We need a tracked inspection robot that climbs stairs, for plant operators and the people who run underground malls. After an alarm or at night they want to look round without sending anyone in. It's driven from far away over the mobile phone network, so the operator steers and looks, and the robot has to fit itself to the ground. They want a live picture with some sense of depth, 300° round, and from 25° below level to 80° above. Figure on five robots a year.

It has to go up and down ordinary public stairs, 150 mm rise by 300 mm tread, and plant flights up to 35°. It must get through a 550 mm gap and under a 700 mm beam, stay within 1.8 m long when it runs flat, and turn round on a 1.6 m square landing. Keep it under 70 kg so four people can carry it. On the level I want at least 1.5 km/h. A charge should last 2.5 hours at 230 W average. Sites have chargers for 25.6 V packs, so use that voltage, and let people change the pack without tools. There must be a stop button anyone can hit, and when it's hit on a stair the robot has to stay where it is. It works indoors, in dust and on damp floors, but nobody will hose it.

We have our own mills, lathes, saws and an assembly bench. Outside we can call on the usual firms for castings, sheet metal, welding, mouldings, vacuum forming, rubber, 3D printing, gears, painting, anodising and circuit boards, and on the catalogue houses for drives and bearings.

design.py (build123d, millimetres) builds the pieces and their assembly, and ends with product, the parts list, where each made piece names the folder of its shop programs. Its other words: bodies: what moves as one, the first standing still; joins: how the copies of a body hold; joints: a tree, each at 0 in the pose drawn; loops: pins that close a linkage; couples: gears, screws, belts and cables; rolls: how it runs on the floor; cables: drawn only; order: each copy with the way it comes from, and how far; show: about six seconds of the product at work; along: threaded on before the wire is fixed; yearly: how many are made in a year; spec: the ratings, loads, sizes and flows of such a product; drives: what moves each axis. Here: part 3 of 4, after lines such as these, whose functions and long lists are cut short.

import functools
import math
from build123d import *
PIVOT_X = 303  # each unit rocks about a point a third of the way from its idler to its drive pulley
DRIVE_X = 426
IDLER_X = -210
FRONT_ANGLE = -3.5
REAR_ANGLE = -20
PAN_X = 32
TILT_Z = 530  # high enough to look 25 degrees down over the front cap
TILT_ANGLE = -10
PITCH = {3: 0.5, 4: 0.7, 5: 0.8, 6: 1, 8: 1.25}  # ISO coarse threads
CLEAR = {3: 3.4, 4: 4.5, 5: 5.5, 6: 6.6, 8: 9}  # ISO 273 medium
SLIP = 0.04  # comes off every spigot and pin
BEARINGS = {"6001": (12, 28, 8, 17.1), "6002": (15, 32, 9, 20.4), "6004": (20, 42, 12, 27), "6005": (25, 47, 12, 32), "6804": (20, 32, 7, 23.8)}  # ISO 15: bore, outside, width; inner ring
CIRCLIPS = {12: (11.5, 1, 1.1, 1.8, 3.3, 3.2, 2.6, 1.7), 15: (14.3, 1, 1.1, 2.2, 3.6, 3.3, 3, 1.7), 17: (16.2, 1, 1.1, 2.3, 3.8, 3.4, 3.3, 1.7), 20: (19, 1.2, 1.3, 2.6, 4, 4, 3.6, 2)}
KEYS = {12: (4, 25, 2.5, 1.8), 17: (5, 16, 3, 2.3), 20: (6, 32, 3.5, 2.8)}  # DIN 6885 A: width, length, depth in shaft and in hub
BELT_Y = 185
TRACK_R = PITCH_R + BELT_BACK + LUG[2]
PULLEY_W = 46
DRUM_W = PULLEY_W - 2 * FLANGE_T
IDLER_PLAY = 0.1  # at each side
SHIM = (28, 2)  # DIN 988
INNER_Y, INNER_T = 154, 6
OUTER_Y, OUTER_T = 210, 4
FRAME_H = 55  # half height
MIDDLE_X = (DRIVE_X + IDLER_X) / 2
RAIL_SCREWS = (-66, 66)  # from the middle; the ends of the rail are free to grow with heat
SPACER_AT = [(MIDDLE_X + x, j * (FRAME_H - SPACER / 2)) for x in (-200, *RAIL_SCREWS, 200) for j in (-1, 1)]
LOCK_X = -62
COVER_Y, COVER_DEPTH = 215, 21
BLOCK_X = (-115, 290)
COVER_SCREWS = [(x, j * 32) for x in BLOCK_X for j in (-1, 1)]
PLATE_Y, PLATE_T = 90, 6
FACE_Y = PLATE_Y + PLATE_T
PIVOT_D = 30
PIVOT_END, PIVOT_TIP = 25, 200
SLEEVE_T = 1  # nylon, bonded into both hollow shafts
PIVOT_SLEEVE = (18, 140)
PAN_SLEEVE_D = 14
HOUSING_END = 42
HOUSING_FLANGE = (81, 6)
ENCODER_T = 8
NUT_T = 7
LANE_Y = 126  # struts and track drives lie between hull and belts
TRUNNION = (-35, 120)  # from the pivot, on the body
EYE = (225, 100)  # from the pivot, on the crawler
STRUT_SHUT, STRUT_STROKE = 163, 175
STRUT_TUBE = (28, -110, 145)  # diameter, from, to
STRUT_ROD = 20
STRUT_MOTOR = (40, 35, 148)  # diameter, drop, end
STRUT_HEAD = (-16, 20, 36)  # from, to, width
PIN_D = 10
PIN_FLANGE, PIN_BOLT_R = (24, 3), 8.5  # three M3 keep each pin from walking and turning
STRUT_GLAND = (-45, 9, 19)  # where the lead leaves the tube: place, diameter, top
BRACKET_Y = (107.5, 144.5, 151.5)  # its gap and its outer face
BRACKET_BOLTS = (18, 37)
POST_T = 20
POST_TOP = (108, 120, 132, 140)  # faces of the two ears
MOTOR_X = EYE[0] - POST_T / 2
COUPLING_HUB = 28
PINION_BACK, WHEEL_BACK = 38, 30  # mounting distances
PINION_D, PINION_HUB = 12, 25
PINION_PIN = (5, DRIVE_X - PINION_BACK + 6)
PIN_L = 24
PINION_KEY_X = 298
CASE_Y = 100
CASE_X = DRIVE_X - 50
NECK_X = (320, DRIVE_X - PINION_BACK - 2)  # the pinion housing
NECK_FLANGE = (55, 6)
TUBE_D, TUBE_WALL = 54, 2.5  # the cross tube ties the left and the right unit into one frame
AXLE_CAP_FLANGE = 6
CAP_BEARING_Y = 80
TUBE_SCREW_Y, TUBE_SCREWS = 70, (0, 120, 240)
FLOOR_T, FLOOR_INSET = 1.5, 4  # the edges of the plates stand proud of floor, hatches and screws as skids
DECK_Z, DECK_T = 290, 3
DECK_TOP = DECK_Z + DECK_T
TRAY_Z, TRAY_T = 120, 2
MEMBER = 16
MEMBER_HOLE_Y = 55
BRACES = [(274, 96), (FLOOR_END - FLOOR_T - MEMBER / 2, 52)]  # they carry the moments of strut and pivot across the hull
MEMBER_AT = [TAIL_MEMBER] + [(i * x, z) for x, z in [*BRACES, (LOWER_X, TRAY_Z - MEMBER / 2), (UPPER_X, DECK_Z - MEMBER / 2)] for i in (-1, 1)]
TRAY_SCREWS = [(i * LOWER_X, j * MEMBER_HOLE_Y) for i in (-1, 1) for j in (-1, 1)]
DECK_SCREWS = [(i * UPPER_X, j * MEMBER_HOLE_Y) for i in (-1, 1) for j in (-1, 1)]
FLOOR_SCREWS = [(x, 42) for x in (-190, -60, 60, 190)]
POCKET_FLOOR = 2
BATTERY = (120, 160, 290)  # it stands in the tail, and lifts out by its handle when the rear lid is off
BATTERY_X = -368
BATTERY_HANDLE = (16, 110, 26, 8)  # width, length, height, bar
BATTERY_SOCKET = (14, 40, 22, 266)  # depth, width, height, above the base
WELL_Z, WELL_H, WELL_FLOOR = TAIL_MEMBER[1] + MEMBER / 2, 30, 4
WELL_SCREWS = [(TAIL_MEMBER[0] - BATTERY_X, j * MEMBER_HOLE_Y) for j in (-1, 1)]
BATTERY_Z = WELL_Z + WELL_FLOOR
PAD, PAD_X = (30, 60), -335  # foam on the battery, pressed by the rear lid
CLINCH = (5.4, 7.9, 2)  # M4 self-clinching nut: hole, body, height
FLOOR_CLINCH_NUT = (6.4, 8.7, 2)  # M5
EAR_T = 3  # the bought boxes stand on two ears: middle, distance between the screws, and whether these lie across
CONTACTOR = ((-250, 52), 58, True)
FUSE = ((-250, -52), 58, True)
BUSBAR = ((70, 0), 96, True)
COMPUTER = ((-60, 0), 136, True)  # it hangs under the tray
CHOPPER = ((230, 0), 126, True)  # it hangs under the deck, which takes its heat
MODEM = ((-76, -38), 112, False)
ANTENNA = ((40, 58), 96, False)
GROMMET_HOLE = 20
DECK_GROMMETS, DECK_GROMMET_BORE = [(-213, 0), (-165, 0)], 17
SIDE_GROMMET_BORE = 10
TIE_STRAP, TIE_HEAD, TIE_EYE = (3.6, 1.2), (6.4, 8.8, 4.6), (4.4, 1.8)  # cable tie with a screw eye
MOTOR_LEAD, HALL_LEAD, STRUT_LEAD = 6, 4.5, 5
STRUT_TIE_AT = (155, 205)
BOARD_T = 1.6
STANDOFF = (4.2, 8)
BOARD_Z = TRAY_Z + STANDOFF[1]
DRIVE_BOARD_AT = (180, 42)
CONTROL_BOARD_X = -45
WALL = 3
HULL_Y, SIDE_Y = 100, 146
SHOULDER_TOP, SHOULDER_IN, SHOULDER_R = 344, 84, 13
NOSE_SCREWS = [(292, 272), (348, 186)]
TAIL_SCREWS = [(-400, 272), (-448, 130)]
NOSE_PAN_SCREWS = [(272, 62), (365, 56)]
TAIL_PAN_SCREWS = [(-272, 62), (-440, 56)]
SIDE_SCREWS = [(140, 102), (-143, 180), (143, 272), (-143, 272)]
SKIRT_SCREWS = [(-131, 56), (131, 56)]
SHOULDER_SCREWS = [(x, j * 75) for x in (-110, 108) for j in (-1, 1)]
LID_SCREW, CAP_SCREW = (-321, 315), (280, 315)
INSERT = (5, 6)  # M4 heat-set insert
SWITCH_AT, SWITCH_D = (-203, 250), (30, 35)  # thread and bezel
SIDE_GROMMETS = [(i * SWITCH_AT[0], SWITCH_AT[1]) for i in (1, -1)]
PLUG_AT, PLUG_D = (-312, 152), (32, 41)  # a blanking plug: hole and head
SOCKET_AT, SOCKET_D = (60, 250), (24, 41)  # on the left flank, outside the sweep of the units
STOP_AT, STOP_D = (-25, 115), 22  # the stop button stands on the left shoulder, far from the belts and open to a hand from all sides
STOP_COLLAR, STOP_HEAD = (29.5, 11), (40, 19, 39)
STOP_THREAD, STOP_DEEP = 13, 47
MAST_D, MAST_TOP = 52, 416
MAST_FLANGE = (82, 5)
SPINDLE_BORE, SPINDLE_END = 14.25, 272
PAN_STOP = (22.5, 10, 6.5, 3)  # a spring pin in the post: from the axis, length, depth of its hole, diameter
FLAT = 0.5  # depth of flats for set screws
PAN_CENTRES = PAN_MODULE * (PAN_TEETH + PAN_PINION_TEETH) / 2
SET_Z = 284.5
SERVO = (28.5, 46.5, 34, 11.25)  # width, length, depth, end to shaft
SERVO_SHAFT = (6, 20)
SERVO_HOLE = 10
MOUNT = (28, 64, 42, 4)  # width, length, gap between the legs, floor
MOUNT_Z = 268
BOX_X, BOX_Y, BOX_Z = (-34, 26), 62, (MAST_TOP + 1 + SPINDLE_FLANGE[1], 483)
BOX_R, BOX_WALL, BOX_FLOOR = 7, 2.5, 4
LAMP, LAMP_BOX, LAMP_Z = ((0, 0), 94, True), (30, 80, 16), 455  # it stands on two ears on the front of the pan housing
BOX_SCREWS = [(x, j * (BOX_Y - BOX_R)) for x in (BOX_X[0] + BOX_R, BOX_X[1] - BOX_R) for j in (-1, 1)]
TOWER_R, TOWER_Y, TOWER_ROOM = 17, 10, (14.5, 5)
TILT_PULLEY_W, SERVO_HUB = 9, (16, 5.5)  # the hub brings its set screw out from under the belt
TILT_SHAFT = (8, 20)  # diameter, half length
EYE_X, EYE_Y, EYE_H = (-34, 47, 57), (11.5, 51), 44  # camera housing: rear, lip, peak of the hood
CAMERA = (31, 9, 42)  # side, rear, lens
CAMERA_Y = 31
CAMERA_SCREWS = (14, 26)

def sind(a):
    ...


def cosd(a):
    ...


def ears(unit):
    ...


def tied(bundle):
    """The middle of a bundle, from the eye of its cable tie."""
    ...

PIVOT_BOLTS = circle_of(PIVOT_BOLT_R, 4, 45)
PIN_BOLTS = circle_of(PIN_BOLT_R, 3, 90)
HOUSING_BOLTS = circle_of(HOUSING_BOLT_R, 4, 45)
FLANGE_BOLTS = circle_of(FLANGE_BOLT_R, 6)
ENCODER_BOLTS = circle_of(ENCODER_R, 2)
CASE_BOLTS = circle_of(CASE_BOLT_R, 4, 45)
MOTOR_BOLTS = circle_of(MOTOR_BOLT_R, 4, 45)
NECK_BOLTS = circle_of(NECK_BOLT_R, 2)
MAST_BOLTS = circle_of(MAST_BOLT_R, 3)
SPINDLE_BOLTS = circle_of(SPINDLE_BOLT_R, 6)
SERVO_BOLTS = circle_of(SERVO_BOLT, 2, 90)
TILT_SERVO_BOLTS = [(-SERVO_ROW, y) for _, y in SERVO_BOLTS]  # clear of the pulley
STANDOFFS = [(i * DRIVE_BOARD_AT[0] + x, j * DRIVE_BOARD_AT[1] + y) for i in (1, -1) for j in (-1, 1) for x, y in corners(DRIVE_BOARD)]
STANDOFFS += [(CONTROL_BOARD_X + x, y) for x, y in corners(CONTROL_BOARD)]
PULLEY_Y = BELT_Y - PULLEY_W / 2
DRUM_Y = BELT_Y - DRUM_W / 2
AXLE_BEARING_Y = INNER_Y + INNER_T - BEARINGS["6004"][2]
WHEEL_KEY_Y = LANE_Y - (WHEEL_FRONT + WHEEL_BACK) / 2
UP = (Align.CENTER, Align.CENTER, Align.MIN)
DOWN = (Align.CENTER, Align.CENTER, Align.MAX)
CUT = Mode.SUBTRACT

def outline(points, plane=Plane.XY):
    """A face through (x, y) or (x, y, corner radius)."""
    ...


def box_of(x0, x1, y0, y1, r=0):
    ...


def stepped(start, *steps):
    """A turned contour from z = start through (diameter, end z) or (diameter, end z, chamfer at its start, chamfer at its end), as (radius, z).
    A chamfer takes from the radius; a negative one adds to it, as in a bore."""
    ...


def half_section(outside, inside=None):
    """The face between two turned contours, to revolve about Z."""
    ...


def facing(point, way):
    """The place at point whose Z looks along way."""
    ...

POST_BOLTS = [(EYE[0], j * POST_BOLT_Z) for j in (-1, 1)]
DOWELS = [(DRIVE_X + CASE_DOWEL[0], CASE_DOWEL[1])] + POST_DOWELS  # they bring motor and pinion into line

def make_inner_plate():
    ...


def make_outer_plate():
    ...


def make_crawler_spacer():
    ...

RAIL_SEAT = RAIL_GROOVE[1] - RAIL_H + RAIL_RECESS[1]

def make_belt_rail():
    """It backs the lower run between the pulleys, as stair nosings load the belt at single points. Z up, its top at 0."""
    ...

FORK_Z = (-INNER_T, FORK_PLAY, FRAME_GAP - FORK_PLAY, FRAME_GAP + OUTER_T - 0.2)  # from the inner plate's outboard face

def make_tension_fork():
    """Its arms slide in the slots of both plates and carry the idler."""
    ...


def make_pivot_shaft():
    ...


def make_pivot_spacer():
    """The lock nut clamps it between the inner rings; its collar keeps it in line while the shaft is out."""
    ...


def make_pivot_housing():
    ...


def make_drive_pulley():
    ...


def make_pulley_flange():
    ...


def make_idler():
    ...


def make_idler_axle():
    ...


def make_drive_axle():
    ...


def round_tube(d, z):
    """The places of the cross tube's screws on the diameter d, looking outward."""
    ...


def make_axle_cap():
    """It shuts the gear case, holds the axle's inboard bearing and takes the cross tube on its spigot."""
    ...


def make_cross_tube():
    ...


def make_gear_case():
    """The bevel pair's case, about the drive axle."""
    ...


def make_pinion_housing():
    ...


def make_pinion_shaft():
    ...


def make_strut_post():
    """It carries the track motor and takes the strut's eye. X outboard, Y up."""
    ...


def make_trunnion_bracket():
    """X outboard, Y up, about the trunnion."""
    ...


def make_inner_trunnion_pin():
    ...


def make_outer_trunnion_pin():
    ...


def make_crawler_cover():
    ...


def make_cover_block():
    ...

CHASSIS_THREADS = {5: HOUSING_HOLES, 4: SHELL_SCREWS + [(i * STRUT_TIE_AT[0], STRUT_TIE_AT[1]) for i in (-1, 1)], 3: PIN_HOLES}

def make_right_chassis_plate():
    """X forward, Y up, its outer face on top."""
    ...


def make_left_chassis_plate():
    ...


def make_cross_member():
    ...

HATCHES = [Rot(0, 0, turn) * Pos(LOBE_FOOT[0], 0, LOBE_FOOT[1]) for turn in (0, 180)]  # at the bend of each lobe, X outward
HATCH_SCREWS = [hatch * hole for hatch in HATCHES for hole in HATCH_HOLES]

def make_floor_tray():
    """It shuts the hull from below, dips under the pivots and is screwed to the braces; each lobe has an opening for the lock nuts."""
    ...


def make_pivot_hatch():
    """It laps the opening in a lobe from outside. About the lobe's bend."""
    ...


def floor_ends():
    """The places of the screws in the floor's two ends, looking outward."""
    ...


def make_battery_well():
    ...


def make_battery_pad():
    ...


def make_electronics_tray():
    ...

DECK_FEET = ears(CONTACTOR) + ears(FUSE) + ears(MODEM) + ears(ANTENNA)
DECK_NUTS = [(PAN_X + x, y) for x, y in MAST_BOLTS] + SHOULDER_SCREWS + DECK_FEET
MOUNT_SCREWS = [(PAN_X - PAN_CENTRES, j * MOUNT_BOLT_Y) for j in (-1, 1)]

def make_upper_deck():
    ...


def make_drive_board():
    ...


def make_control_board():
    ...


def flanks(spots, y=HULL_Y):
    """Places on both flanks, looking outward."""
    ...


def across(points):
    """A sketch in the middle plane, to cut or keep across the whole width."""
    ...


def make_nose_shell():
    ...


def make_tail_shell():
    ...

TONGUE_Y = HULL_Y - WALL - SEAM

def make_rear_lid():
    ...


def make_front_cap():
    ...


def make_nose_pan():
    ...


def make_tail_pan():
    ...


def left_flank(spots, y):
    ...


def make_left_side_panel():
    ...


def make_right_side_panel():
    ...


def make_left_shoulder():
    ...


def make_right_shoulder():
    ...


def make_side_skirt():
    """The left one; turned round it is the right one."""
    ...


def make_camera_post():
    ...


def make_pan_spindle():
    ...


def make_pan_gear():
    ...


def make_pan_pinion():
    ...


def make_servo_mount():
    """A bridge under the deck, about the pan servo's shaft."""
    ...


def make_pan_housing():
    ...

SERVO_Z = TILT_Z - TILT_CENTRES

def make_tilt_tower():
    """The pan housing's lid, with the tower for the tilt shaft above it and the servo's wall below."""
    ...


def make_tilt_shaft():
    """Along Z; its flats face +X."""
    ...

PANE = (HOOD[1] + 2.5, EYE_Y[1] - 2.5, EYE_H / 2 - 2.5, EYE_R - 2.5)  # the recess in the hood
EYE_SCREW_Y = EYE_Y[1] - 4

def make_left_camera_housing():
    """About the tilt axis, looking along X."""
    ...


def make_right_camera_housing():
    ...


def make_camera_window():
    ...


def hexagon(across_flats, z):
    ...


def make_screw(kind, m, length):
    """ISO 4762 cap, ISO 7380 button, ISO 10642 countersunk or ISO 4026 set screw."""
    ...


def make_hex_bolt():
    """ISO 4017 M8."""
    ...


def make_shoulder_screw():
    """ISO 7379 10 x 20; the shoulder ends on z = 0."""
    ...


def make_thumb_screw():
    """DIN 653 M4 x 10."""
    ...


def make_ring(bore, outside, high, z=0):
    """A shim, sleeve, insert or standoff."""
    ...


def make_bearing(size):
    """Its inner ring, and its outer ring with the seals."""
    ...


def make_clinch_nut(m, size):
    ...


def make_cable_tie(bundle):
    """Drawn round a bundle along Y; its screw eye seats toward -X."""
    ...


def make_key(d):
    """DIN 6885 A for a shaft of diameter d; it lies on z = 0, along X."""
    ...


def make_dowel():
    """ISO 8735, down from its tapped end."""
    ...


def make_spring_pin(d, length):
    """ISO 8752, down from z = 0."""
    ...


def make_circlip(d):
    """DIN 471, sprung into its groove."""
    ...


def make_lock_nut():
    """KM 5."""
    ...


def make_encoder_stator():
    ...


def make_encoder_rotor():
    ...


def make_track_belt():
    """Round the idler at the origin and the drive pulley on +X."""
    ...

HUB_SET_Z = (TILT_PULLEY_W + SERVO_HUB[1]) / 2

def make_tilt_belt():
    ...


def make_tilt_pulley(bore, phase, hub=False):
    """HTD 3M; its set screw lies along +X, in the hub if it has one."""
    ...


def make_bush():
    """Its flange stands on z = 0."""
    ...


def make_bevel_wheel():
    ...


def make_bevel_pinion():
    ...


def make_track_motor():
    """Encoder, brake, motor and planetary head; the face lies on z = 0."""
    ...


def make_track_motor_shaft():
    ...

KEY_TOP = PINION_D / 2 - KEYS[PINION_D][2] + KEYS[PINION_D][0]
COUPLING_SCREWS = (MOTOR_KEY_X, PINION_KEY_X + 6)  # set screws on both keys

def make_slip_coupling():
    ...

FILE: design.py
def make_actuator_case():
    """About its trunnions, the tube along X and the motor under it."""
    d, tail, mouth = STRUT_TUBE
    motor, drop, end = STRUT_MOTOR
    x0, x1, wide = STRUT_HEAD
    along = lambda x, z: facing((x, 0, z), (1, 0, 0))
    with BuildPart() as case:
        extrude(outline([(-wide / 2, 16, 5), (-wide / 2, -drop - wide / 2, wide / 2), (wide / 2, -drop - wide / 2, wide / 2), (wide / 2, 16, 5)], Plane.YZ.offset(x0)), x1 - x0)
        chamfer(case.faces().sort_by(Axis.X)[0].edges(), 2)
        with Locations(along(0, 0)):
            add(Solid.revolve(half_section(stepped(tail, (d - 2, x0, 2, 0), (d, mouth, 0, 1.5))), 360, Axis.Z))
        with Locations(along(0, -drop)):
            add(Solid.revolve(half_section(stepped(x1, (motor, x1 + 38, 2, 0.5), (motor, end - 12, 0.5, 0.5), (motor - 1, end, 0, 2))), 360, Axis.Z))
        with Locations((STRUT_GLAND[0], 0, STRUT_GLAND[2])):
            Cylinder(STRUT_GLAND[1] / 2, STRUT_GLAND[2], align=DOWN)
        with Locations(along(tail + 15, 0)):
            Cylinder(STRUT_ROD / 2 + 0.05, mouth - tail, align=UP, mode=CUT)
        with Locations(*(facing((0, j * wide / 2, 0), (0, j, 0)) for j in (-1, 1))):
            Cylinder(PIN_D / 2 + 0.025, 7, align=DOWN, mode=CUT)
    return case.part


def make_actuator_rod():
    """About its eye."""
    with BuildPart() as rod:
        extrude(across([(-17, -8), (-8, -10.5), (10.5, -10.5, 10.5), (10.5, 10.5, 10.5), (-8, 10.5), (-17, 8)]), (POST_TOP[2] - POST_TOP[1]) / 2 - 0.2, both=True)
        with Locations(facing((-16, 0, 0), (-1, 0, 0))):
            Cylinder(STRUT_ROD / 2, STRUT_SHUT - STRUT_TUBE[1] - 16 - 15, align=UP)
        Cylinder(PIN_D / 2 + 0.015, 20, rotation=(90, 0, 0), mode=CUT)
    return rod.part


def make_servo():
    """Its face lies on z = 0 and its body runs toward -X."""
    wide, length, deep, end = SERVO
    with BuildPart() as servo:
        extrude(outline(box_of(end - length, end, -wide / 2, wide / 2, 3)), -deep)
        Cylinder((SERVO_HOLE - SLIP) / 2, 2, align=UP)
        Cylinder(SERVO_SHAFT[0] / 2 + 0.05, 20, mode=CUT)
        with Locations(*SERVO_BOLTS, *TILT_SERVO_BOLTS):
            Cylinder(3 / 2, 10, align=DOWN, mode=CUT)
    return servo.part


def make_servo_shaft():
    d, length = SERVO_SHAFT
    with BuildPart() as shaft:
        revolve(half_section(stepped(-9.9, (d - 0.01, length, 0, 0.3))), Axis.Z)
        extrude(across(box_of(d / 2 - FLAT, d, 4, length)), d, both=True, mode=CUT)
    return shaft.part


def make_camera():
    side, rear, lens = CAMERA
    with BuildPart() as camera:
        extrude(outline(box_of(-side / 2, side / 2, -side / 2, side / 2, 2), Plane.YZ.offset(rear)), 22)
        with Locations(facing((rear + 22, 0, 0), (1, 0, 0))):
            Cylinder(12, lens - rear - 22, align=UP)
        with Locations(*((x, 0, -side / 2) for x in CAMERA_SCREWS)):
            Cylinder(3 / 2, 7, align=UP, mode=CUT)
    return camera.part


def make_battery():
    """With its handle, and its power socket toward +X."""
    wide, length, high, bar = BATTERY_HANDLE
    deep, socket_w, socket_h, socket_z = BATTERY_SOCKET
    with BuildPart() as battery:
        Box(*BATTERY, align=UP)
        fillet(battery.edges(), 4)
        with BuildSketch(Plane.YZ):
            for inset, mode in ((0, Mode.ADD), (bar, CUT)):
                y, top, r = length / 2 - inset, BATTERY[2] + high - inset, 1.5 * bar - inset
                add(outline([(-y, BATTERY[2]), (y, BATTERY[2]), (y, top, r), (-y, top, r)]), mode=mode)
        extrude(amount=wide / 2, both=True)
        extrude(outline(box_of(-socket_w / 2, socket_w / 2, socket_z - socket_h / 2, socket_z + socket_h / 2, 3), Plane.YZ.offset(BATTERY[0] / 2)), deep)
    return battery.part


def make_unit_box(unit, size, r=3, studs=(), fins=0):
    """A bought box on two ears, with terminal studs or cooling grooves on top."""
    (x, y), span, crosswise = unit
    with BuildPart() as box:
        extrude(outline(box_of(-size[0] / 2, size[0] / 2, -size[1] / 2, size[1] / 2, r)), size[2])
        chamfer(box.faces().sort_by(Axis.Z)[-1].edges(), 1.5)
        with BuildSketch():
            SlotCenterToCenter(span, 12, rotation=90 * crosswise)
        extrude(amount=EAR_T)
        with Locations(*((u - x, v - y) for u, v in ears(unit))):
            Cylinder(CLEAR[4] / 2, EAR_T, align=UP, mode=CUT)
        for u, v in studs:
            with Locations((u, v, size[2])):
                Cylinder(3, 8, align=UP)
        for k in range(fins):
            with Locations((0, (k - (fins - 1) / 2) * 10, size[2])):
                Box(size[0], 5, 6, align=DOWN, mode=CUT)
    return box.part


CONTACTOR_BOX, FUSE_BOX, BUSBAR_BOX = (42, 42, 52), (44, 44, 24), (44, 82, 22)
COMPUTER_BOX, MODEM_BOX, ANTENNA_BOX, CHOPPER_BOX = (130, 120, 48), (96, 54, 38), (80, 16, 42), (50, 110, 28)
CONTACTOR_STUDS = [(0, -11), (0, 11)]
FUSE_STUDS = [(-11, -13), (-11, 13), (11, 13), (11, -13)]  # battery, drives, control, charge
BUSBAR_STUDS = [(i * 13, y) for i in (-1, 1) for y in (-28, 28)] + [(-13, -9), (-13, 9), (13, 0)]  # four drives, minus, plus, chopper


def make_panel_part(thread, bezel, high, deep):
    """A switch or socket for a round hole; its bezel stands on z = 0."""
    with BuildPart() as part:
        revolve(half_section(stepped(-deep, (thread - 4, -13, 1, 0), (thread, 0), (bezel, high, 0, 1))), Axis.Z)
        with Locations((0, 0, high)):
            add(make_ring(0.7 * bezel, 0.7 * bezel + 1.5, 0.8, -0.8), mode=CUT)
    return part.part


def make_panel_nut(thread):
    with BuildPart() as nut:
        extrude(hexagon(thread + 4, -WALL), -4)
        Cylinder(thread / 2, 30, mode=CUT)
    return nut.part


def make_stop_body():
    """The collar stands on z = 0."""
    with BuildPart() as body:
        Cylinder(STOP_COLLAR[0] / 2, STOP_COLLAR[1], align=UP)
        fillet(body.edges().group_by(Axis.Z)[-1], 1.2)
        Cylinder(STOP_D / 2, STOP_THREAD, align=DOWN)
        with Locations((0, 0, STOP_COLLAR[1])):
            Cylinder(0.41 * STOP_D + 0.15, 12, mode=CUT)
    return body.part


def make_stop_head():
    d, high, top = STOP_HEAD
    with BuildPart() as head:
        with Locations((0, 0, top)):
            Cylinder(d / 2, high, align=DOWN)
        fillet(head.edges().group_by(Axis.Z)[-1], high / 2)
        fillet(head.edges().group_by(Axis.Z)[0], 1.5)
        with Locations((0, 0, STOP_COLLAR[1] - 0.8)):
            Cylinder(0.41 * STOP_D, top - STOP_COLLAR[1] - 2, align=UP)
    return head.part


def make_stop_nut():
    """On a panel 2 thick."""
    with BuildPart() as nut:
        with Locations((0, 0, -2)):
            Cylinder(29 / 2, 6, align=DOWN)
            with PolarLocations(29 / 2, 12):
                Cylinder(1.45, 6, align=DOWN, mode=CUT)
            Cylinder(STOP_D / 2, 6, align=DOWN, mode=CUT)
    return nut.part


def make_stop_contacts():
    with BuildPart() as contacts:
        extrude(outline(box_of(*(j * STOP_COLLAR[0] / 2 for j in (-1, 1, -1, 1)), 2), Plane.XY.offset(-STOP_THREAD)), -6)
        with Locations((0, 0, -STOP_DEEP)):
            with GridLocations(10, 0, 2, 1):
                Box(9.7, 38, STOP_DEEP - STOP_THREAD - 6, align=UP)
            with GridLocations(10, 28, 2, 2):
                Cylinder(3.25, 3, align=UP, mode=CUT)
                with Locations((0, 0, 1)):
                    Cylinder(2.75, 2.4, align=UP)  # terminal screws
        with Locations((0, 0, 8 - STOP_DEEP)):
            with GridLocations(10, 38, 2, 2):
                Box(4.5, 12, 4.5, mode=CUT)
    return contacts.part


def make_deck_grommet():
    """A snap bushing; the deck's top lies on z = 0."""
    r, bore, under = GROMMET_HOLE / 2 - 0.1, DECK_GROMMET_BORE / 2, -DECK_T - 0.1
    with BuildPart() as grommet:
        revolve(outline([(bore, 1.5, 1), (r + 2, 1.5, 0.8), (r + 2, 0), (r, 0), (r, under), (r + 0.6, under), (r - 0.5, under - 4), (bore, under - 4)], Plane.XZ), Axis.Z)
        with PolarLocations(r, 6):
            Box(6, 1.5, 10, align=DOWN, mode=CUT)
    return grommet.part


def make_side_grommet():
    """Of rubber; the plate's outer face lies on z = 0."""
    r, bore, lip = GROMMET_HOLE / 2, SIDE_GROMMET_BORE / 2, 2
    low = -POCKET_FLOOR
    with BuildPart() as grommet:
        revolve(outline([(bore, lip, 1), (r + lip, lip, 1.5), (r + lip, 0), (r, 0), (r, low), (r + lip, low), (r + lip, low - lip, 1.5), (bore, low - lip, 1)], Plane.XZ), Axis.Z)
    return grommet.part


def make_blanking_plug():
    """It snaps into the shell, whose face lies on z = 0."""
    r, head, under = PLUG_D[0] / 2 - 0.1, PLUG_D[1] / 2, -WALL - 0.1
    with BuildPart() as plug:
        revolve(outline([(0, 2.5), (head, 2.5, 2), (head, 0), (r, 0), (r, under), (r + 0.6, under), (r - 0.5, under - 4), (r - 1.4, under - 4), (r - 1.4, 0), (0, 0)], Plane.XZ), Axis.Z)
        with PolarLocations(r, 8):
            Box(6, 2, 10, align=DOWN, mode=CUT)
    return plug.part


# ================================================================ where everything stands
BODY_PITCH = math.degrees(math.atan2(DRIVE_X * (sind(FRONT_ANGLE) - sind(REAR_ANGLE)), 2 * PIVOT_X + DRIVE_X * (cosd(FRONT_ANGLE) + cosd(REAR_ANGLE))))
BODY = Location((0, 0, TRACK_R + PIVOT_X * sind(BODY_PITCH) - DRIVE_X * sind(FRONT_ANGLE - BODY_PITCH)), (0, BODY_PITCH, 0))
MAST = BODY * Pos(PAN_X, 0, 0)
PAN_SERVO = MAST * Pos(-PAN_CENTRES, 0, 0)
LAMP_FACE = MAST * Location(Plane((BOX_X[1], 0, LAMP_Z), x_dir=(0, 0, -1), z_dir=(1, 0, 0)))
HEAD = MAST * Pos(0, 0, TILT_Z) * Rot(0, -TILT_ANGLE, 0)
FLIP = Rot(180, 0, 0)
TILT_SERVO = MAST * Location(Plane((0, 0, SERVO_Z), x_dir=(0, 0, 1), z_dir=(0, -1, 0)))
TILT_AXLE = HEAD * Location(Plane((0, 0, 0), x_dir=(0, 0, -1), z_dir=(0, -1, 0)))
HALF_TURN = Rot(0, 0, 180)


def strut_reach(angle):
    """From trunnion to eye, outward and up, with the unit swung by angle."""
    return EYE[0] * cosd(angle) - EYE[1] * sind(angle) - TRUNNION[0], EYE[0] * sind(angle) + EYE[1] * cosd(angle) - TRUNNION[1]


class Crawler:
    """The places of one crawler unit. end: 1 front, -1 rear; side: the sign of y on which it lies, looking outward from the pivot."""

    def __init__(self, name, end, side):
        self.name, self.pair, self.end, self.side = name, name.split()[0], end, side
        self.angle = FRONT_ANGLE if end > 0 else REAR_ANGLE
        self.fixed = BODY * Rot(0, 0, 90 - 90 * end) * Pos(PIVOT_X, 0, 0)  # x outward, z up, on the body
        self.swung = self.fixed * Rot(0, -self.angle, 0)  # the same, on the crawler
        self.hull = self.fixed * Rot(-90 * side, 0, 0)  # Z outboard, on the body
        self.frame = self.swung * Rot(-90 * side, 0, 0)  # Z outboard, on the crawler
        self.axle = self.frame * Pos(DRIVE_X, 0, 0)
        self.idler = self.frame * Pos(IDLER_X, 0, 0)
        self.line = self.swung * Pos(0, side * LANE_Y, 0) * Rot(0, 90, 0)  # Z along the track motor
        self.rail = self.swung * Pos(MIDDLE_X, side * BELT_Y, -FRAME_H)
        upright = lambda x, z: Location(Plane((x, 0, z), x_dir=(0, side, 0), z_dir=(side, 0, 0)))
        self.post = self.swung * upright(EYE[0], 0)
        self.bracket = self.fixed * upright(*TRUNNION)
        run, rise = strut_reach(self.angle)
        self.length = math.hypot(run, rise)
        self.strut = self.fixed * Pos(TRUNNION[0], side * LANE_Y, TRUNNION[1]) * Rot(0, -math.degrees(math.atan2(rise, run)), 0)
        self.rod = self.strut * Pos(self.length, 0, 0)
        self.board = self.fixed * Pos(DRIVE_BOARD_AT[0] - PIVOT_X, side * DRIVE_BOARD_AT[1], BOARD_Z)
        self.pivot_tie = self.fixed * Location(Plane((BRACES[0][0] + MEMBER / 2 - PIVOT_X, side * MEMBER_HOLE_Y, BRACES[0][1]), x_dir=(0, -side, 0), z_dir=(1, 0, 0)))
        self.strut_tie = self.fixed * Location(Plane((STRUT_TIE_AT[0] - PIVOT_X, side * PLATE_Y, STRUT_TIE_AT[1]), x_dir=(1, 0, 0), z_dir=(0, -side, 0)))


UNITS = [Crawler("front right", 1, -1), Crawler("front left", 1, 1), Crawler("rear right", -1, 1), Crawler("rear left", -1, -1)]
CONTROL = BODY * Pos(CONTROL_BOARD_X, 0, BOARD_Z)
SWITCH = BODY * flanks([SWITCH_AT], SIDE_Y)[0]
SOCKET = BODY * left_flank([SOCKET_AT], SIDE_Y)[0]
STOP = BODY * Pos(*STOP_AT, SHOULDER_TOP) * Rot(0, 0, 90)
PIN_SEATS = [Pos(PLATE_Y, 0, 0) * Rot(0, -90, 0), Pos(BRACKET_Y[2], 0, 0) * Rot(0, 90, 0)]  # on a bracket: inside the chassis plate, and on the outer leg
TRAY_TOP = TRAY_Z + TRAY_T
PAIRS = {"front": (0, 1), "rear": (2, 3)}  # the units that a cross tube joins


def each(where, piece, *places):
    """Copies on all four units, unit by unit."""
    return [getattr(unit, where) * place * piece for unit in UNITS for place in places or [Pos()]]


def up_at(spots, z):
    return [Pos(x, y, z) for x, y in spots]


def down_at(spots, z):
    return [Pos(x, y, z) * FLIP for x, y in spots]


def on(frame, piece, places):
    return [frame * place * piece for place in places]


def heights(*zs):
    return [Pos(0, 0, z) for z in zs]


def inward(spots, y):
    return [facing((x, j * y, z), (0, -j, 0)) for x, z in spots for j in (-1, 1)]


def crosswise(x, z):
    """On a post or bracket, looking outboard."""
    return facing((x, z, 0), (1, 0, 0))


def keyed(d, z):
    """On the floor of a key's seat."""
    return Location(Plane((d / 2 - KEYS[d][2], 0, z), x_dir=(0, 0, 1), z_dir=(1, 0, 0)))


def on_eye(bundle):
    """A cable tie with its eye at the origin."""
    return Location(Plane(tied(bundle), x_dir=(0, 0, 1), z_dir=(1, 0, 0)))


def radial(r, z):
    return facing((r, 0, z), (1, 0, 0))


if __name__ == "__main__":
    cap, button, sunk_screw, set_screw = (functools.cache(functools.partial(make_screw, kind)) for kind in ("ISO4762", "ISO7380", "ISO10642", "ISO4026"))
    b6001, b6002, b6004, b6005, b6804 = (make_bearing(size) for size in BEARINGS)
    plate_top, outer_top = INNER_Y + INNER_T, OUTER_Y + OUTER_T
    pivot_seats = heights(HOUSING_END, FACE_Y - 12)
    idler_seats = heights(PULLEY_Y + IDLER_PLAY, PULLEY_Y + PULLEY_W - IDLER_PLAY - 12)
    mast_seats = heights(DECK_Z, MAST_TOP - 7)
    jack = lambda x: facing((x, 0, BELT_Y), (1, 0, 0))
    servo, servo_shaft, camera = make_servo(), make_servo_shaft(), make_camera()
    tilt_motor = TILT_SERVO * Pos(0, 0, -TOWER_Y)
    assembly = Compound(children=[
        # chassis
        BODY * make_floor_tray(),  # Floor tray-1

        BODY * Pos(0, -PLATE_Y, 0) * Rot(90, 0, 0) * make_right_chassis_plate(),  # Right chassis plate-1
        BODY * Pos(0, FACE_Y, 0) * Rot(90, 0, 0) * make_left_chassis_plate(),  # Left chassis plate-1
        *on(BODY, make_clinch_nut(5, FLOOR_CLINCH_NUT), inward(FLOOR_SCREWS, PLATE_Y - FLOOR_T)),  # Floor nut
        *on(BODY, button(5, 12), flanks(FLOOR_SCREWS, FACE_Y)),  # Floor screw
        *on(BODY, button(4, 10), floor_ends()),  # Floor end screw
        *on(BODY, make_clinch_nut(4, CLINCH), [place * Pos(0, 0, -FLOOR_T) * FLIP for place in HATCH_SCREWS]),  # Hatch nut
        *on(BODY, make_pivot_hatch(), HATCHES),  # Pivot hatch
        *on(BODY, button(4, 8), [place * Pos(0, 0, FLOOR_T) for place in HATCH_SCREWS]),  # Hatch screw
        *on(BODY, make_cross_member(), [Pos(x, 0, z) * Rot(0, 90 * ((abs(x), z) in BRACES), 0) for x, z in MEMBER_AT]),  # Cross member
        *on(BODY, sunk_screw(6, 16), flanks(MEMBER_AT, FACE_Y)),  # Member screw
        BODY * Pos(0, 0, TRAY_Z) * make_electronics_tray(),  # Electronics tray-1
        *on(BODY, button(4, 12), up_at(TRAY_SCREWS, TRAY_TOP)),  # Tray screw
        BODY * Pos(0, 0, DECK_Z) * make_upper_deck(),  # Upper deck-1
        *on(BODY, button(4, 12), up_at(DECK_SCREWS, DECK_TOP)),  # Deck screw
        *on(BODY, make_clinch_nut(4, CLINCH), down_at(ears(BUSBAR), TRAY_Z) + up_at(ears(COMPUTER), TRAY_TOP) + down_at(DECK_NUTS, DECK_Z) + up_at(ears(CHOPPER), DECK_TOP)),  # Clinch nut
        *on(BODY, make_deck_grommet(), up_at(DECK_GROMMETS, DECK_TOP)),  # Deck grommet
        *on(BODY, make_side_grommet(), flanks(SIDE_GROMMETS, FACE_Y)),  # Side grommet
        *each("pivot_tie", make_cable_tie(MOTOR_LEAD + HALL_LEAD), on_eye(MOTOR_LEAD + HALL_LEAD)),  # Pivot cable tie
        *each("strut_tie", make_cable_tie(STRUT_LEAD), on_eye(STRUT_LEAD)),  # Strut cable tie
        *(screw for tie in ("pivot_tie", "strut_tie") for screw in each(tie, button(4, 8), *heights(TIE_EYE[1]))),  # Cable tie screw
        # supply and electronics
        BODY * Pos(BATTERY_X, 0, WELL_Z) * make_battery_well(),  # Battery well-1
        *on(BODY * Pos(BATTERY_X, 0, 0), sunk_screw(4, 12), up_at(WELL_SCREWS, BATTERY_Z)),  # Well screw, thread lock
        BODY * Pos(BATTERY_X, 0, BATTERY_Z) * make_battery(),  # Battery-1
        BODY * Pos(PAD_X, 0, BATTERY_Z + BATTERY[2]) * make_battery_pad(),  # Battery pad-1
        BODY * Pos(*CONTACTOR[0], DECK_TOP) * make_unit_box(CONTACTOR, CONTACTOR_BOX, 18, CONTACTOR_STUDS),  # Contactor-1
        BODY * Pos(*FUSE[0], DECK_TOP) * make_unit_box(FUSE, FUSE_BOX, 3, FUSE_STUDS),  # Main fuse-1
        BODY * Pos(*CHOPPER[0], DECK_Z) * FLIP * make_unit_box(CHOPPER, CHOPPER_BOX, 3, fins=9),  # Brake chopper-1
        BODY * Pos(*BUSBAR[0], TRAY_TOP) * make_unit_box(BUSBAR, BUSBAR_BOX, 3, BUSBAR_STUDS),  # Distribution block-1
        BODY * Pos(*COMPUTER[0], TRAY_Z) * FLIP * make_unit_box(COMPUTER, COMPUTER_BOX, 4, fins=10),  # Computer-1
        BODY * Pos(*MODEM[0], DECK_TOP) * make_unit_box(MODEM, MODEM_BOX, 5),  # Modem-1
        BODY * Pos(*ANTENNA[0], DECK_TOP) * make_unit_box(ANTENNA, ANTENNA_BOX, 6),  # Antenna-1
        *on(BODY, button(4, 8), up_at(ears(BUSBAR), TRAY_TOP + EAR_T) + down_at(ears(COMPUTER), TRAY_Z - EAR_T) + up_at(DECK_FEET, DECK_TOP + EAR_T) + down_at(ears(CHOPPER), DECK_Z - EAR_T)),  # Foot screw
        *on(BODY, make_ring(3, *STANDOFF), up_at(STANDOFFS, TRAY_Z)),  # Board standoff
        *each("board", make_drive_board()),  # Drive board
        CONTROL * make_control_board(),  # Control board-1
        *on(BODY, button(3, 8), up_at(STANDOFFS, BOARD_Z + BOARD_T)),  # Board screw
        SWITCH * make_panel_part(*SWITCH_D, 2, 30),  # Main switch-1
        SWITCH * make_panel_nut(SWITCH_D[0]),  # Main switch nut-1
        SOCKET * make_panel_part(*SOCKET_D, 2.5, 30),  # Charge socket-1
        SOCKET * make_panel_nut(SOCKET_D[0]),  # Charge socket nut-1
        STOP * make_stop_body(),  # Emergency stop body-1
        STOP * make_stop_head(),  # Emergency stop head-1
        STOP * Pos(0, 0, 2 - WALL) * make_stop_nut(),  # Emergency stop nut-1
        STOP * make_stop_contacts(),  # Emergency stop contacts-1
        # shells
        BODY * make_nose_shell(),  # Nose shell-1
        BODY * make_tail_shell(),  # Tail shell-1
        BODY * flanks([PLUG_AT])[0] * make_blanking_plug(),  # Blanking plug-1
        BODY * make_nose_pan(),  # Nose pan-1
        BODY * make_tail_pan(),  # Tail pan-1
        *on(BODY, sunk_screw(4, 10), flanks(NOSE_PAN_SCREWS + TAIL_PAN_SCREWS + NOSE_SCREWS + TAIL_SCREWS + [CAP_SCREW])),  # Shell screw, thread lock
        BODY * make_right_side_panel(),  # Right side panel-1
        BODY * make_left_side_panel(),  # Left side panel-1
        *on(BODY, make_side_skirt(), [HALF_TURN, Pos()]),  # Side skirt
        *on(BODY, sunk_screw(4, 55), flanks(SKIRT_SCREWS + SIDE_SCREWS, SIDE_Y)),  # Side screw, thread lock
        BODY * make_right_shoulder(),  # Right shoulder-1
        BODY * make_left_shoulder(),  # Left shoulder-1
        *on(BODY, button(4, 8), up_at(SHOULDER_SCREWS, DECK_TOP + WALL)),  # Shoulder foot screw
        BODY * make_front_cap(),  # Front cap-1
        BODY * make_rear_lid(),  # Rear lid-1
        *on(BODY, make_ring(4, *INSERT, -INSERT[1]), flanks([CAP_SCREW, LID_SCREW], TONGUE_Y)),  # Roof insert
        *on(BODY, make_thumb_screw(), flanks([LID_SCREW])),  # Lid thumb screw
        # pivots
        *each("hull", make_pivot_housing()),  # Pivot housing
        *each("hull", cap(5, 12), *down_at(HOUSING_BOLTS, PLATE_Y - HOUSING_FLANGE[1])),  # Pivot housing screw
        *each("hull", b6005[1], *pivot_seats),  # Pivot bearing outer ring
        *each("frame", b6005[0], *pivot_seats),  # Pivot bearing inner ring
        *each("frame", make_pivot_spacer()),  # Pivot spacer
        *each("frame", make_pivot_shaft()),  # Pivot shaft
        *each("frame", make_ring(PIVOT_SLEEVE[0] - 2 * SLEEVE_T, *PIVOT_SLEEVE), *heights(PIVOT_END)),  # Pivot cable sleeve
        *each("frame", cap(5, 12), *up_at(PIVOT_BOLTS, plate_top)),  # Pivot flange screw
        *each("hull", make_encoder_stator(), *heights(HOUSING_END - ENCODER_T)),  # Swing encoder stator
        *each("frame", make_encoder_rotor(), *heights(HOUSING_END - ENCODER_T)),  # Swing encoder rotor
        *each("hull", cap(3, 14), *down_at(ENCODER_BOLTS, HOUSING_END - ENCODER_T)),  # Encoder screw
        *each("frame", make_lock_nut(), *heights(HOUSING_END - ENCODER_T - NUT_T)),  # Pivot lock nut
        # struts
        *each("bracket", make_trunnion_bracket()),  # Trunnion bracket
        *each("bracket", cap(6, 16), *(facing((PLATE_Y, z, 0), (-1, 0, 0)) for z in BRACKET_BOLTS)),  # Bracket screw
        *each("bracket", make_inner_trunnion_pin(), PIN_SEATS[0]),  # Inner trunnion pin
        *each("bracket", make_outer_trunnion_pin(), PIN_SEATS[1]),  # Outer trunnion pin
        *each("bracket", button(3, 8), *(seat * place for seat in PIN_SEATS for place in up_at(PIN_BOLTS, PIN_FLANGE[1]))),  # Trunnion screw, thread lock
        *each("strut", make_actuator_case()),  # Swing actuator case
        *each("rod", make_actuator_rod()),  # Swing actuator rod
        *each("post", make_strut_post()),  # Strut post
        *each("post", make_shoulder_screw(), crosswise(POST_TOP[1], EYE[1])),  # Strut eye screw
        *each("frame", cap(8, 20), *up_at(POST_BOLTS, plate_top)),  # Post screw, thread lock
        *each("frame", make_dowel(), *up_at(DOWELS, plate_top)),  # Dowel
        # crawler frames
        *each("frame", make_inner_plate(), *heights(INNER_Y)),  # Inner crawler plate
        *each("frame", make_outer_plate(), *heights(OUTER_Y)),  # Outer crawler plate
        *each("frame", make_crawler_spacer(), *up_at(SPACER_AT, BELT_Y)),  # Crawler spacer
        *each("frame", button(6, 16), *down_at(SPACER_AT, INNER_Y), *up_at(SPACER_AT, outer_top)),  # Spacer screw
        *each("rail", make_belt_rail()),  # Belt rail
        *each("rail", sunk_screw(5, 25), *down_at([(x, 0) for x in RAIL_SCREWS], RAIL_SEAT)),  # Rail screw
        *each("frame", make_crawler_cover(), Pos(MIDDLE_X, 0, COVER_Y)),  # Crawler cover
        *each("frame", make_cover_block(), *(Pos(x, 0, outer_top) for x in BLOCK_X)),  # Cover block
        *each("frame", cap(4, 16), *down_at(COVER_SCREWS, OUTER_Y)),  # Cover screw
        *each("idler", make_track_belt(), *heights(BELT_Y)),  # Track belt
        # idlers
        *each("frame", make_tension_fork(), *heights(plate_top)),  # Tension fork
        *each("frame", button(6, 16), *down_at([(LOCK_X, 0)], INNER_Y), *up_at([(LOCK_X, 0)], outer_top)),  # Fork lock screw
        *each("frame", make_hex_bolt(), jack((SLIP - PIVOT_D) / 2 - 5.3)),  # Jack screw, thread lock
        *each("idler", make_idler_axle(), *heights(plate_top)),  # Idler axle
        *each("idler", button(6, 16), Pos(0, 0, INNER_Y) * FLIP, Pos(0, 0, plate_top + FORK_Z[3])),  # Idler screw, thread lock
        *each("idler", make_ring(20, *SHIM), *heights(plate_top + IDLER_PLAY, OUTER_Y - IDLER_PLAY - SHIM[1])),  # Idler shim
        *each("idler", b6004[0], *idler_seats),  # Idler bearing inner ring
        *each("idler", b6004[1], *idler_seats),  # Idler bearing outer ring
        *each("idler", make_idler(), *heights(PULLEY_Y)),  # Idler
        # track drives
        *each("line", make_track_motor(), *heights(MOTOR_X)),  # Track motor
        *each("line", make_track_motor_shaft(), *heights(MOTOR_X)),  # Track motor shaft
        *each("line", cap(4, 30), *up_at(MOTOR_BOLTS, MOTOR_X + POST_T)),  # Motor screw
        *each("line", make_slip_coupling()),  # Slip coupling
        *each("line", set_screw(3, 6), *(radial(KEY_TOP + 6, z) for z in COUPLING_SCREWS)),  # Coupling set screw
        *each("line", make_pinion_shaft()),  # Pinion shaft
        *each("line", make_key(PINION_D), keyed(PINION_D, PINION_KEY_X)),  # Pinion shaft key
        *each("line", make_circlip(PINION_D), *heights(NECK_X[0] - CIRCLIPS[PINION_D][1])),  # Pinion circlip
        *each("line", make_bevel_pinion(), *heights(DRIVE_X)),  # Bevel pinion
        *each("line", make_spring_pin(PINION_PIN[0], PIN_L), radial(PIN_L / 2, PINION_PIN[1])),  # Pinion spring pin
        *each("line", make_pinion_housing()),  # Pinion housing
        *each("line", cap(4, 16), *down_at(NECK_BOLTS, CASE_X - NECK_FLANGE[1])),  # Pinion housing screw
        *each("line", b6001[0], *heights(NECK_X[0])),  # Neck bearing inner ring
        *each("line", b6001[1], *heights(NECK_X[0])),  # Neck bearing outer ring
        *each("line", b6002[0], *heights(NECK_X[1] - 9)),  # Pinion bearing inner ring
        *each("line", b6002[1], *heights(NECK_X[1] - 9)),  # Pinion bearing outer ring
        *each("axle", make_gear_case()),  # Gear case
        *each("axle", make_axle_cap()),  # Axle cap
        *each("axle", cap(4, 65), *down_at(CASE_BOLTS, CASE_Y - AXLE_CAP_FLANGE)),  # Gear case screw
        *on(Pos(), make_cross_tube(), [UNITS[k].axle for k, _ in PAIRS.values()]),  # Cross tube
        *each("axle", button(5, 8), *round_tube(TUBE_D, TUBE_SCREW_Y)),  # Tube screw, thread lock
        *each("axle", make_drive_axle()),  # Drive axle
        *each("axle", b6004[0], *heights(AXLE_BEARING_Y)),  # Axle bearing inner ring
        *each("axle", b6004[1], *heights(AXLE_BEARING_Y)),  # Axle bearing outer ring
        *each("axle", b6002[0], *heights(CAP_BEARING_Y)),  # Cap bearing inner ring
        *each("axle", b6002[1], *heights(CAP_BEARING_Y)),  # Cap bearing outer ring
        *each("axle", make_circlip(15), *heights(CAP_BEARING_Y - CIRCLIPS[15][1])),  # Cap bearing circlip
        *each("axle", make_bevel_wheel(), *heights(LANE_Y)),  # Bevel wheel
        *each("axle", make_key(17), keyed(17, WHEEL_KEY_Y)),  # Bevel wheel key
        *each("axle", make_circlip(17), *heights(LANE_Y - WHEEL_BACK - CIRCLIPS[17][1])),  # Axle circlip
        *each("axle", make_drive_pulley(), *heights(DRUM_Y)),  # Drive pulley
        *each("axle", make_pulley_flange(), Pos(0, 0, DRUM_Y) * FLIP, Pos(0, 0, DRUM_Y + DRUM_W)),  # Pulley flange
        *each("axle", sunk_screw(3, 8), *down_at(FLANGE_BOLTS, PULLEY_Y), *up_at(FLANGE_BOLTS, PULLEY_Y + PULLEY_W)),  # Flange screw, thread lock
        *each("axle", make_key(20), keyed(20, BELT_Y)),  # Pulley key
        *each("axle", make_circlip(20), *heights(DRUM_Y + DRUM_W)),  # Pulley circlip
        # camera pan
        MAST * make_camera_post(),  # Camera post-1
        MAST * Pos(PAN_STOP[0], 0, BOX_Z[0] - 1) * make_spring_pin(PAN_STOP[3], PAN_STOP[1]),  # Pan stop pin-1
        *on(MAST, button(4, 10), up_at(MAST_BOLTS, DECK_TOP + MAST_FLANGE[1])),  # Camera post screw
        *on(MAST, b6804[0], mast_seats),  # Pan bearing inner ring
        *on(MAST, b6804[1], mast_seats),  # Pan bearing outer ring
        MAST * make_pan_spindle(),  # Pan spindle-1
        MAST * Pos(0, 0, SPINDLE_END) * make_ring(PAN_SLEEVE_D - 2 * SLEEVE_T, PAN_SLEEVE_D, BOX_Z[0] - SPINDLE_END),  # Pan cable sleeve-1
        MAST * make_pan_gear(),  # Pan gear-1
        PAN_SERVO * make_pan_pinion(),  # Pan pinion-1
        *on(Pos(), set_screw(4, 6), [MAST * radial(10 - FLAT + 6, SET_Z), PAN_SERVO * radial(SERVO_SHAFT[0] / 2 - FLAT + 6, SET_Z)]),  # Gear set screw
        PAN_SERVO * make_servo_mount(),  # Servo mount-1
        *on(BODY, button(4, 12), up_at(MOUNT_SCREWS, DECK_TOP)),  # Servo mount screw, thread lock
        *on(Pos(), servo, [PAN_SERVO * Pos(0, 0, MOUNT_Z), tilt_motor]),  # Camera servo
        *on(Pos(), servo_shaft, [PAN_SERVO * Pos(0, 0, MOUNT_Z), tilt_motor * HALF_TURN]),  # Camera servo shaft
        *on(Pos(), sunk_screw(3, 12), [PAN_SERVO * p for p in up_at(SERVO_BOLTS, MOUNT_Z + MOUNT[3])] + [TILT_SERVO * p for p in up_at(TILT_SERVO_BOLTS, -TOWER_ROOM[1])]),  # Servo screw
        MAST * make_pan_housing(),  # Pan housing-1
        LAMP_FACE * make_unit_box(LAMP, LAMP_BOX),  # Lamp-1
        *on(LAMP_FACE, make_ring(4, *INSERT, -INSERT[1]), up_at(ears(LAMP), 0)),  # Lamp insert
        *on(LAMP_FACE, button(4, 8), up_at(ears(LAMP), EAR_T)),  # Lamp screw
        *on(MAST, button(3, 8), up_at(SPINDLE_BOLTS, BOX_Z[0] + BOX_FLOOR)),  # Spindle screw
        *on(MAST, make_ring(3, 4, 6, -6), up_at(BOX_SCREWS, BOX_Z[1])),  # Pan housing insert
        # camera tilt
        MAST * make_tilt_tower(),  # Tilt tower-1
        *on(MAST, button(3, 8), up_at(BOX_SCREWS, BOX_Z[1] + WALL)),  # Tower screw
        *on(MAST, make_bush(), flanks([(0, TILT_Z)], TOWER_Y)),  # Tilt bush
        TILT_AXLE * make_tilt_shaft(),  # Tilt shaft-1
        TILT_AXLE * make_tilt_pulley(TILT_SHAFT[0], -TILT_ANGLE),  # Tilt pulley-1
        TILT_SERVO * HALF_TURN * make_tilt_pulley(SERVO_SHAFT[0], 0, hub=True),  # Servo pulley-1
        *on(Pos(), set_screw(3, 5), [TILT_AXLE * radial(TILT_SHAFT[0] / 2 - FLAT + 5, 0), TILT_SERVO * HALF_TURN * radial(SERVO_SHAFT[0] / 2 - FLAT + 5, HUB_SET_Z)]),  # Pulley set screw
        TILT_SERVO * make_tilt_belt(),  # Tilt belt-1
        HEAD * make_right_camera_housing(),  # Right camera housing-1
        HEAD * make_left_camera_housing(),  # Left camera housing-1
        *on(HEAD, cap(4, 35), flanks([(0, 0)], EYE_SCREW_Y)),  # Camera hub screw
        *on(HEAD, camera, [Pos(0, j * CAMERA_Y, 0) for j in (-1, 1)]),  # Camera
        *on(HEAD, sunk_screw(3, 12), down_at([(x, j * CAMERA_Y) for j in (-1, 1) for x in CAMERA_SCREWS], -EYE_H / 2)),  # Camera screw
        *on(HEAD, make_camera_window(), [Location(Plane((CAMERA[2] + 1, j * (PANE[0] + PANE[1]) / 2, 0), x_dir=(0, 1, 0), z_dir=(1, 0, 0))) for j in (-1, 1)]),  # Camera window
    ])


# ================================================================ the product
def spot(frame, *p):
    return [round(v, 3) for v in (frame * Pos(*p)).position]


def way(frame, *v):
    return [round(c, 5) for c in ((frame * Pos(*v)).position - frame.position).normalized()]


def thread(d, start, end, male=False, pitch=None):
    return {"male": male, "d": d, "pitch": pitch or PITCH[d], "from": list(start), "to": list(end)}


def threads_z(d, spots, z0, z1):
    return [thread(d, (x, y, z0), (x, y, z1)) for x, y in spots]


def made(name, material, finish, threads=None):
    return {name: {"folder": name.lower().replace(" ", "_"), "material": material, "finish": finish, **({"threads": threads} if threads else {})}}


def standard(size, *names, **more):
    return {name: {"bought": size, **more} for name in names}


def bought(name, what, material, finish, grams, threads=None, **more):
    return {name: {"bought": what, "material": material, "finish": finish, "grams": grams, **({"threads": threads} if threads else {}), **more}}


def bearing(name, size):
    return standard(f"BEARING {size}", f"{name} bearing inner ring", f"{name} bearing outer ring")


def panel_part(name, nut, what, finish, d, grams):
    return {**bought(name, what, "PA6", finish, grams, [thread(d, (0, 0, -13), (0, 0, -0.5), True, 1.5)]),
            **bought(nut, what, "PA6", "black plastic", 4, [thread(d, (0, 0, -WALL - 4), (0, 0, -WALL), False, 1.5)])}


ALU, SHEET, STEEL = "aluminium 6061-T6", "aluminium 5052-H32", "steel C45"
WHITE, BLUE, PALE, DARK = "#f4f2f0 paint", "#2233b4 paint", "#dedad8 paint", "black anodised aluminium"
ACTUATOR = f"electric linear actuator 24 V, 1000 N rated at 32 mm/s, 1500 N peak, stroke {STRUT_STROKE}, trunnion mount, self-locking screw, end switches, motor 90 W"
TRACK_MOTOR = "brushless planetary gear motor 45 mm, 24 V, 150 W, 33:1, 100 rpm, 8.5 N m rated, 14 N m peak, Hall sensors, encoder, spring brake 0.4 N m, leads with MR30 and JST GH plugs"
ENCODER = "absolute magnetic ring encoder, hollow shaft 25, 14 bit, SSI on RS-422, 5 V"
CAMERA_SERVO = "servo gear motor 12 V, 0.6 N m rated, 0.7 N m peak, 30 rpm, absolute encoder, RS-485"
STOP_BUTTON = "emergency stop button 22 mm, 40 mm head, twist release, 2 NC"

PIECES = {
    **made("Floor tray", SHEET, DARK),
    **made("Pivot hatch", SHEET, DARK),
    **{k: v for name in ("Right chassis plate", "Left chassis plate") for k, v in made(name, ALU, DARK, [t for m, spots in CHASSIS_THREADS.items() for t in threads_z(m, spots, PLATE_T, 0)]).items()},
    **made("Cross member", ALU, "aluminium"),
    **made("Electronics tray", SHEET, "aluminium"),
    **made("Upper deck", SHEET, DARK),
    **made("Battery pad", "foam", "black foam"),
    **made("Battery well", "PA12", "white plastic"),
    **made("Drive board", "FR4", "black"),
    **made("Control board", "FR4", "black"),
    **{k: v for name in ("Nose shell", "Tail shell", "Right side panel", "Left side panel") for k, v in made(name, "PA12", WHITE).items()},
    **{k: v for name in ("Nose pan", "Tail pan", "Side skirt", "Right shoulder", "Left shoulder", "Front cap", "Rear lid") for k, v in made(name, "PA12", BLUE).items()},
    **{k: v for name in ("Pan housing", "Tilt tower") for k, v in made(name, "PA12", PALE).items()},
    **{k: {**v, "inside": "black paint"} for name in ("Right camera housing", "Left camera housing") for k, v in made(name, "PA12", PALE).items()},
    **{k: v for name in ("Pivot housing", "Pivot spacer", "Trunnion bracket", "Strut post", "Inner crawler plate", "Outer crawler plate", "Crawler spacer", "Tension fork", "Idler", "Pinion housing", "Gear case", "Axle cap",
                         "Cross tube", "Pulley flange", "Pan spindle", "Pan gear", "Servo mount") for k, v in made(name, ALU, "aluminium").items()},
    **{k: v for name in ("Pivot shaft", "Pinion shaft", "Inner trunnion pin", "Outer trunnion pin") for k, v in made(name, "alloy steel 42CrMo4", "blackened steel").items()},
    **{k: v for name in ("Idler axle", "Drive axle") for k, v in made(name, STEEL, "blackened steel").items()},
    **made("Drive pulley", ALU, "clear anodised aluminium"),
    **made("Belt rail", "HDPE", "#e6e0d6 plastic"),
    **made("Crawler cover", "ABS", "#c4262e plastic"),
    **made("Cover block", "ABS", "#c4262e plastic"),
    **made("Camera post", ALU, "#b4b4ae paint"),
    **made("Pan pinion", "brass C360", "brass"),
    **made("Tilt shaft", "stainless steel 303", "stainless steel"),
    **made("Camera window", "acrylic", "clear"),
    **standard("ISO7380 M3x8", "Board screw", "Spindle screw", "Tower screw", "Trunnion screw, thread lock"),
    **standard("ISO7380 M4x8", "Foot screw", "Cable tie screw", "Shoulder foot screw", "Hatch screw", "Lamp screw"),
    **standard("ISO7380 M4x12", "Tray screw", "Deck screw", "Servo mount screw, thread lock"),
    **standard("ISO7380 M4x10", "Camera post screw", "Floor end screw"),
    **standard("ISO7380 M5x8", "Tube screw, thread lock", finish="stainless steel"),
    **standard("ISO7380 M5x12", "Floor screw"),
    **standard("ISO7380 M6x16", "Spacer screw", "Fork lock screw", "Idler screw, thread lock"),
    **standard("ISO10642 M3x8", "Flange screw, thread lock", finish="stainless steel"),
    **standard("ISO10642 M3x12", "Camera screw", "Servo screw", finish="stainless steel"),
    **standard("ISO10642 M4x10", "Shell screw, thread lock", finish=WHITE),
    **standard("ISO10642 M4x12", "Well screw, thread lock"),
    **standard("ISO10642 M4x55", "Side screw, thread lock", finish=WHITE),
    **standard("ISO10642 M5x25", "Rail screw"),
    **standard("ISO10642 M6x16", "Member screw"),
    **standard("ISO4762 M3x14", "Encoder screw"),
    **standard("ISO4762 M4x16", "Cover screw", "Pinion housing screw"),
    **standard("ISO4762 M4x30", "Motor screw"),
    **standard("ISO4762 M4x35", "Camera hub screw", finish="stainless steel"),
    **standard("ISO4762 M4x65", "Gear case screw"),
    **standard("ISO4762 M5x12", "Pivot flange screw", "Pivot housing screw"),
    **standard("ISO4762 M6x16", "Bracket screw"),
    **standard("ISO4762 M8x20", "Post screw, thread lock"),
    **standard("ISO4026 M3x5", "Pulley set screw"),
    **standard("ISO4026 M3x6", "Coupling set screw"),
    **standard("ISO4026 M4x6", "Gear set screw"),
    **standard("ISO4017 M8x50", "Jack screw, thread lock"),
    **standard("CLINCH M4", "Clinch nut", "Hatch nut"),
    **standard("CLINCH M5", "Floor nut"),
    **standard("STANDOFF M3x8", "Board standoff"),
    **standard("INSERT M4x6", "Roof insert", "Lamp insert"),
    **standard("INSERT M3x6", "Pan housing insert"),
    # all are sealed (2RS), and those with both rings tight have C3 clearance
    **bearing("Pivot", 6005), **bearing("Idler", 6004), **bearing("Axle", 6004), **bearing("Cap", 6002), **bearing("Pinion", 6002), **bearing("Neck", 6001), **bearing("Pan", 6804),
    **bought("Lid thumb screw", "knurled thumb screw DIN 653 M4x10", "steel", "blackened steel", 6, [thread(4, (0, 0, 0), (0, 0, -10), True)]),
    **bought("Strut eye screw", "shoulder screw 10 x 20, M8, ISO 7379, 12.9", "alloy steel 12.9", "steel", 26.6, [thread(8, (0, 0, -2.8), (0, 0, -13), True)]),
    **bought("Pivot lock nut", "shaft lock nut KM 5, M25 x 1.5, self-locking", "steel", "steel", 25, [thread(25, (0, 0, 0), (0, 0, NUT_T), False, 1.5)]),
    **bought("Idler shim", "shim ring 20 x 28 x 2, steel, DIN 988", "steel", "steel", 4.7),
    **bought("Pinion shaft key", "parallel key DIN6885 A 4 x 4 x 25, steel C45", STEEL, "steel", 3),
    **bought("Bevel wheel key", "parallel key DIN6885 A 5 x 5 x 16, steel C45", STEEL, "steel", 2.9),
    **bought("Pulley key", "parallel key DIN6885 A 6 x 6 x 32, steel C45", STEEL, "steel", 8.7),
    **bought("Pinion circlip", "shaft circlip DIN 471 12 x 1, groove 11.5 x 1.1", "spring steel", "blackened spring steel", 0.5),
    **bought("Cap bearing circlip", "shaft circlip DIN 471 15 x 1, groove 14.3 x 1.1", "spring steel", "blackened spring steel", 0.7),
    **bought("Axle circlip", "shaft circlip DIN 471 17 x 1, groove 16.2 x 1.1", "spring steel", "blackened spring steel", 0.8),
    **bought("Pulley circlip", "shaft circlip DIN 471 20 x 1.2, groove 19 x 1.3", "spring steel", "blackened spring steel", 1.3),
    **bought("Pinion spring pin", "slotted spring pin ISO 8752 5 x 24, heavy duty, 17.54 kN", "spring steel", "blackened spring steel", 2.3),
    **bought("Dowel", "dowel pin ISO 8735 6 m6 x 16, hardened, with M4 thread to draw it", "hardened steel", "steel", 2.8),
    **bought("Pan stop pin", "slotted spring pin ISO 8752 3 x 10, heavy duty, 6.32 kN", "spring steel", "blackened spring steel", 0.35, flexible=True),
    **bought("Pivot cable sleeve", "nylon tube 18 x 16, 140 long", "PA12", "white plastic", 7.6),
    **bought("Pan cable sleeve", "nylon tube 14 x 12, 149 long", "PA12", "white plastic", 6.2),
    **bought("Tilt bush", "flanged plain bush 8 x 10 x 5.5, flange 15, plastic", "acetal (POM)", "grey plastic", 0.4),
    **bought("Deck grommet", "nylon snap bushing for a 20 mm hole, bore 17, 3 mm panel", "PA6", "black plastic", 1),
    **bought("Side grommet", "rubber grommet for a 20 mm hole, bore 10, 2 mm panel", "rubber EPDM", "black rubber", 2.5),
    **bought("Blanking plug", "nylon blanking plug for a 32 mm hole, head 41, 3 mm panel", "PA6", "#d8d2d2 plastic", 4.5),
    **bought("Pivot cable tie", f"nylon cable tie 3.6 wide with M4 screw eye, drawn round {MOTOR_LEAD + HALL_LEAD}", "PA66", "black plastic", 0.8),
    **bought("Strut cable tie", f"nylon cable tie 3.6 wide with M4 screw eye, drawn round {STRUT_LEAD}", "PA66", "black plastic", 0.8),
    **bought("Track belt", "timing belt HTD 8M, 8 mm pitch, 40 wide, endless, 1736 long, 217 teeth faced with nylon fabric, with 2 mm of backing and 62 vulcanised lugs", "rubber", "black rubber", 700, flexible=True),
    **bought("Tilt belt", "timing belt HTD 3M, 3 mm pitch, 6 wide, endless, 204 long, 68 teeth", "rubber", "black rubber", 3, flexible=True),
    **bought("Tilt pulley", "timing pulley HTD 3M, 24 teeth, 6 mm belt, bore 8", "aluminium", "aluminium", 8, [thread(3, (10, 0, 0), (4, 0, 0))]),
    **bought("Servo pulley", "timing pulley HTD 3M, 24 teeth, 6 mm belt, bore 6, with hub", "aluminium", "aluminium", 11, [thread(3, (SERVO_HUB[0] / 2, 0, HUB_SET_Z), (3, 0, HUB_SET_Z))]),
    **bought("Bevel pinion", "bevel gear module 2, 16 teeth, bore 12 with cross hole, hardened", "hardened steel C45", "blackened steel", 62),
    **bought("Bevel wheel", "bevel gear module 2, 24 teeth, bore 17 with keyway, hardened", "hardened steel C45", "blackened steel", 135),

    **bought("Slip coupling", "torque-limiting shaft coupling 15 N m with elastomer insert, bores 12 with keyways and set screws", "aluminium and steel", "aluminium", 220,
             [thread(3, (COUPLING_HUB / 2, 0, z), (PINION_D / 2 + KEYS[PINION_D][3], 0, z)) for z in COUPLING_SCREWS]),
    **bought("Track motor", TRACK_MOTOR, "steel and aluminium", "aluminium", 1250, threads_z(4, MOTOR_BOLTS, 0, -12)),
    **bought("Track motor shaft", TRACK_MOTOR, "steel", "steel", 61),
    **bought("Swing actuator case", ACTUATOR, "aluminium and steel", "aluminium", 950),
    **bought("Swing actuator rod", ACTUATOR, "stainless steel", "chrome", 230),
    **bought("Swing encoder stator", ENCODER, "PBT", "black plastic", 22),
    **bought("Swing encoder rotor", ENCODER, "steel", "steel", 42),
    **bought("Camera servo", CAMERA_SERVO, "aluminium and plastic", "black plastic", 78, threads_z(3, SERVO_BOLTS + TILT_SERVO_BOLTS, 0, -10)),
    **bought("Camera servo shaft", CAMERA_SERVO, "steel", "steel", 6),
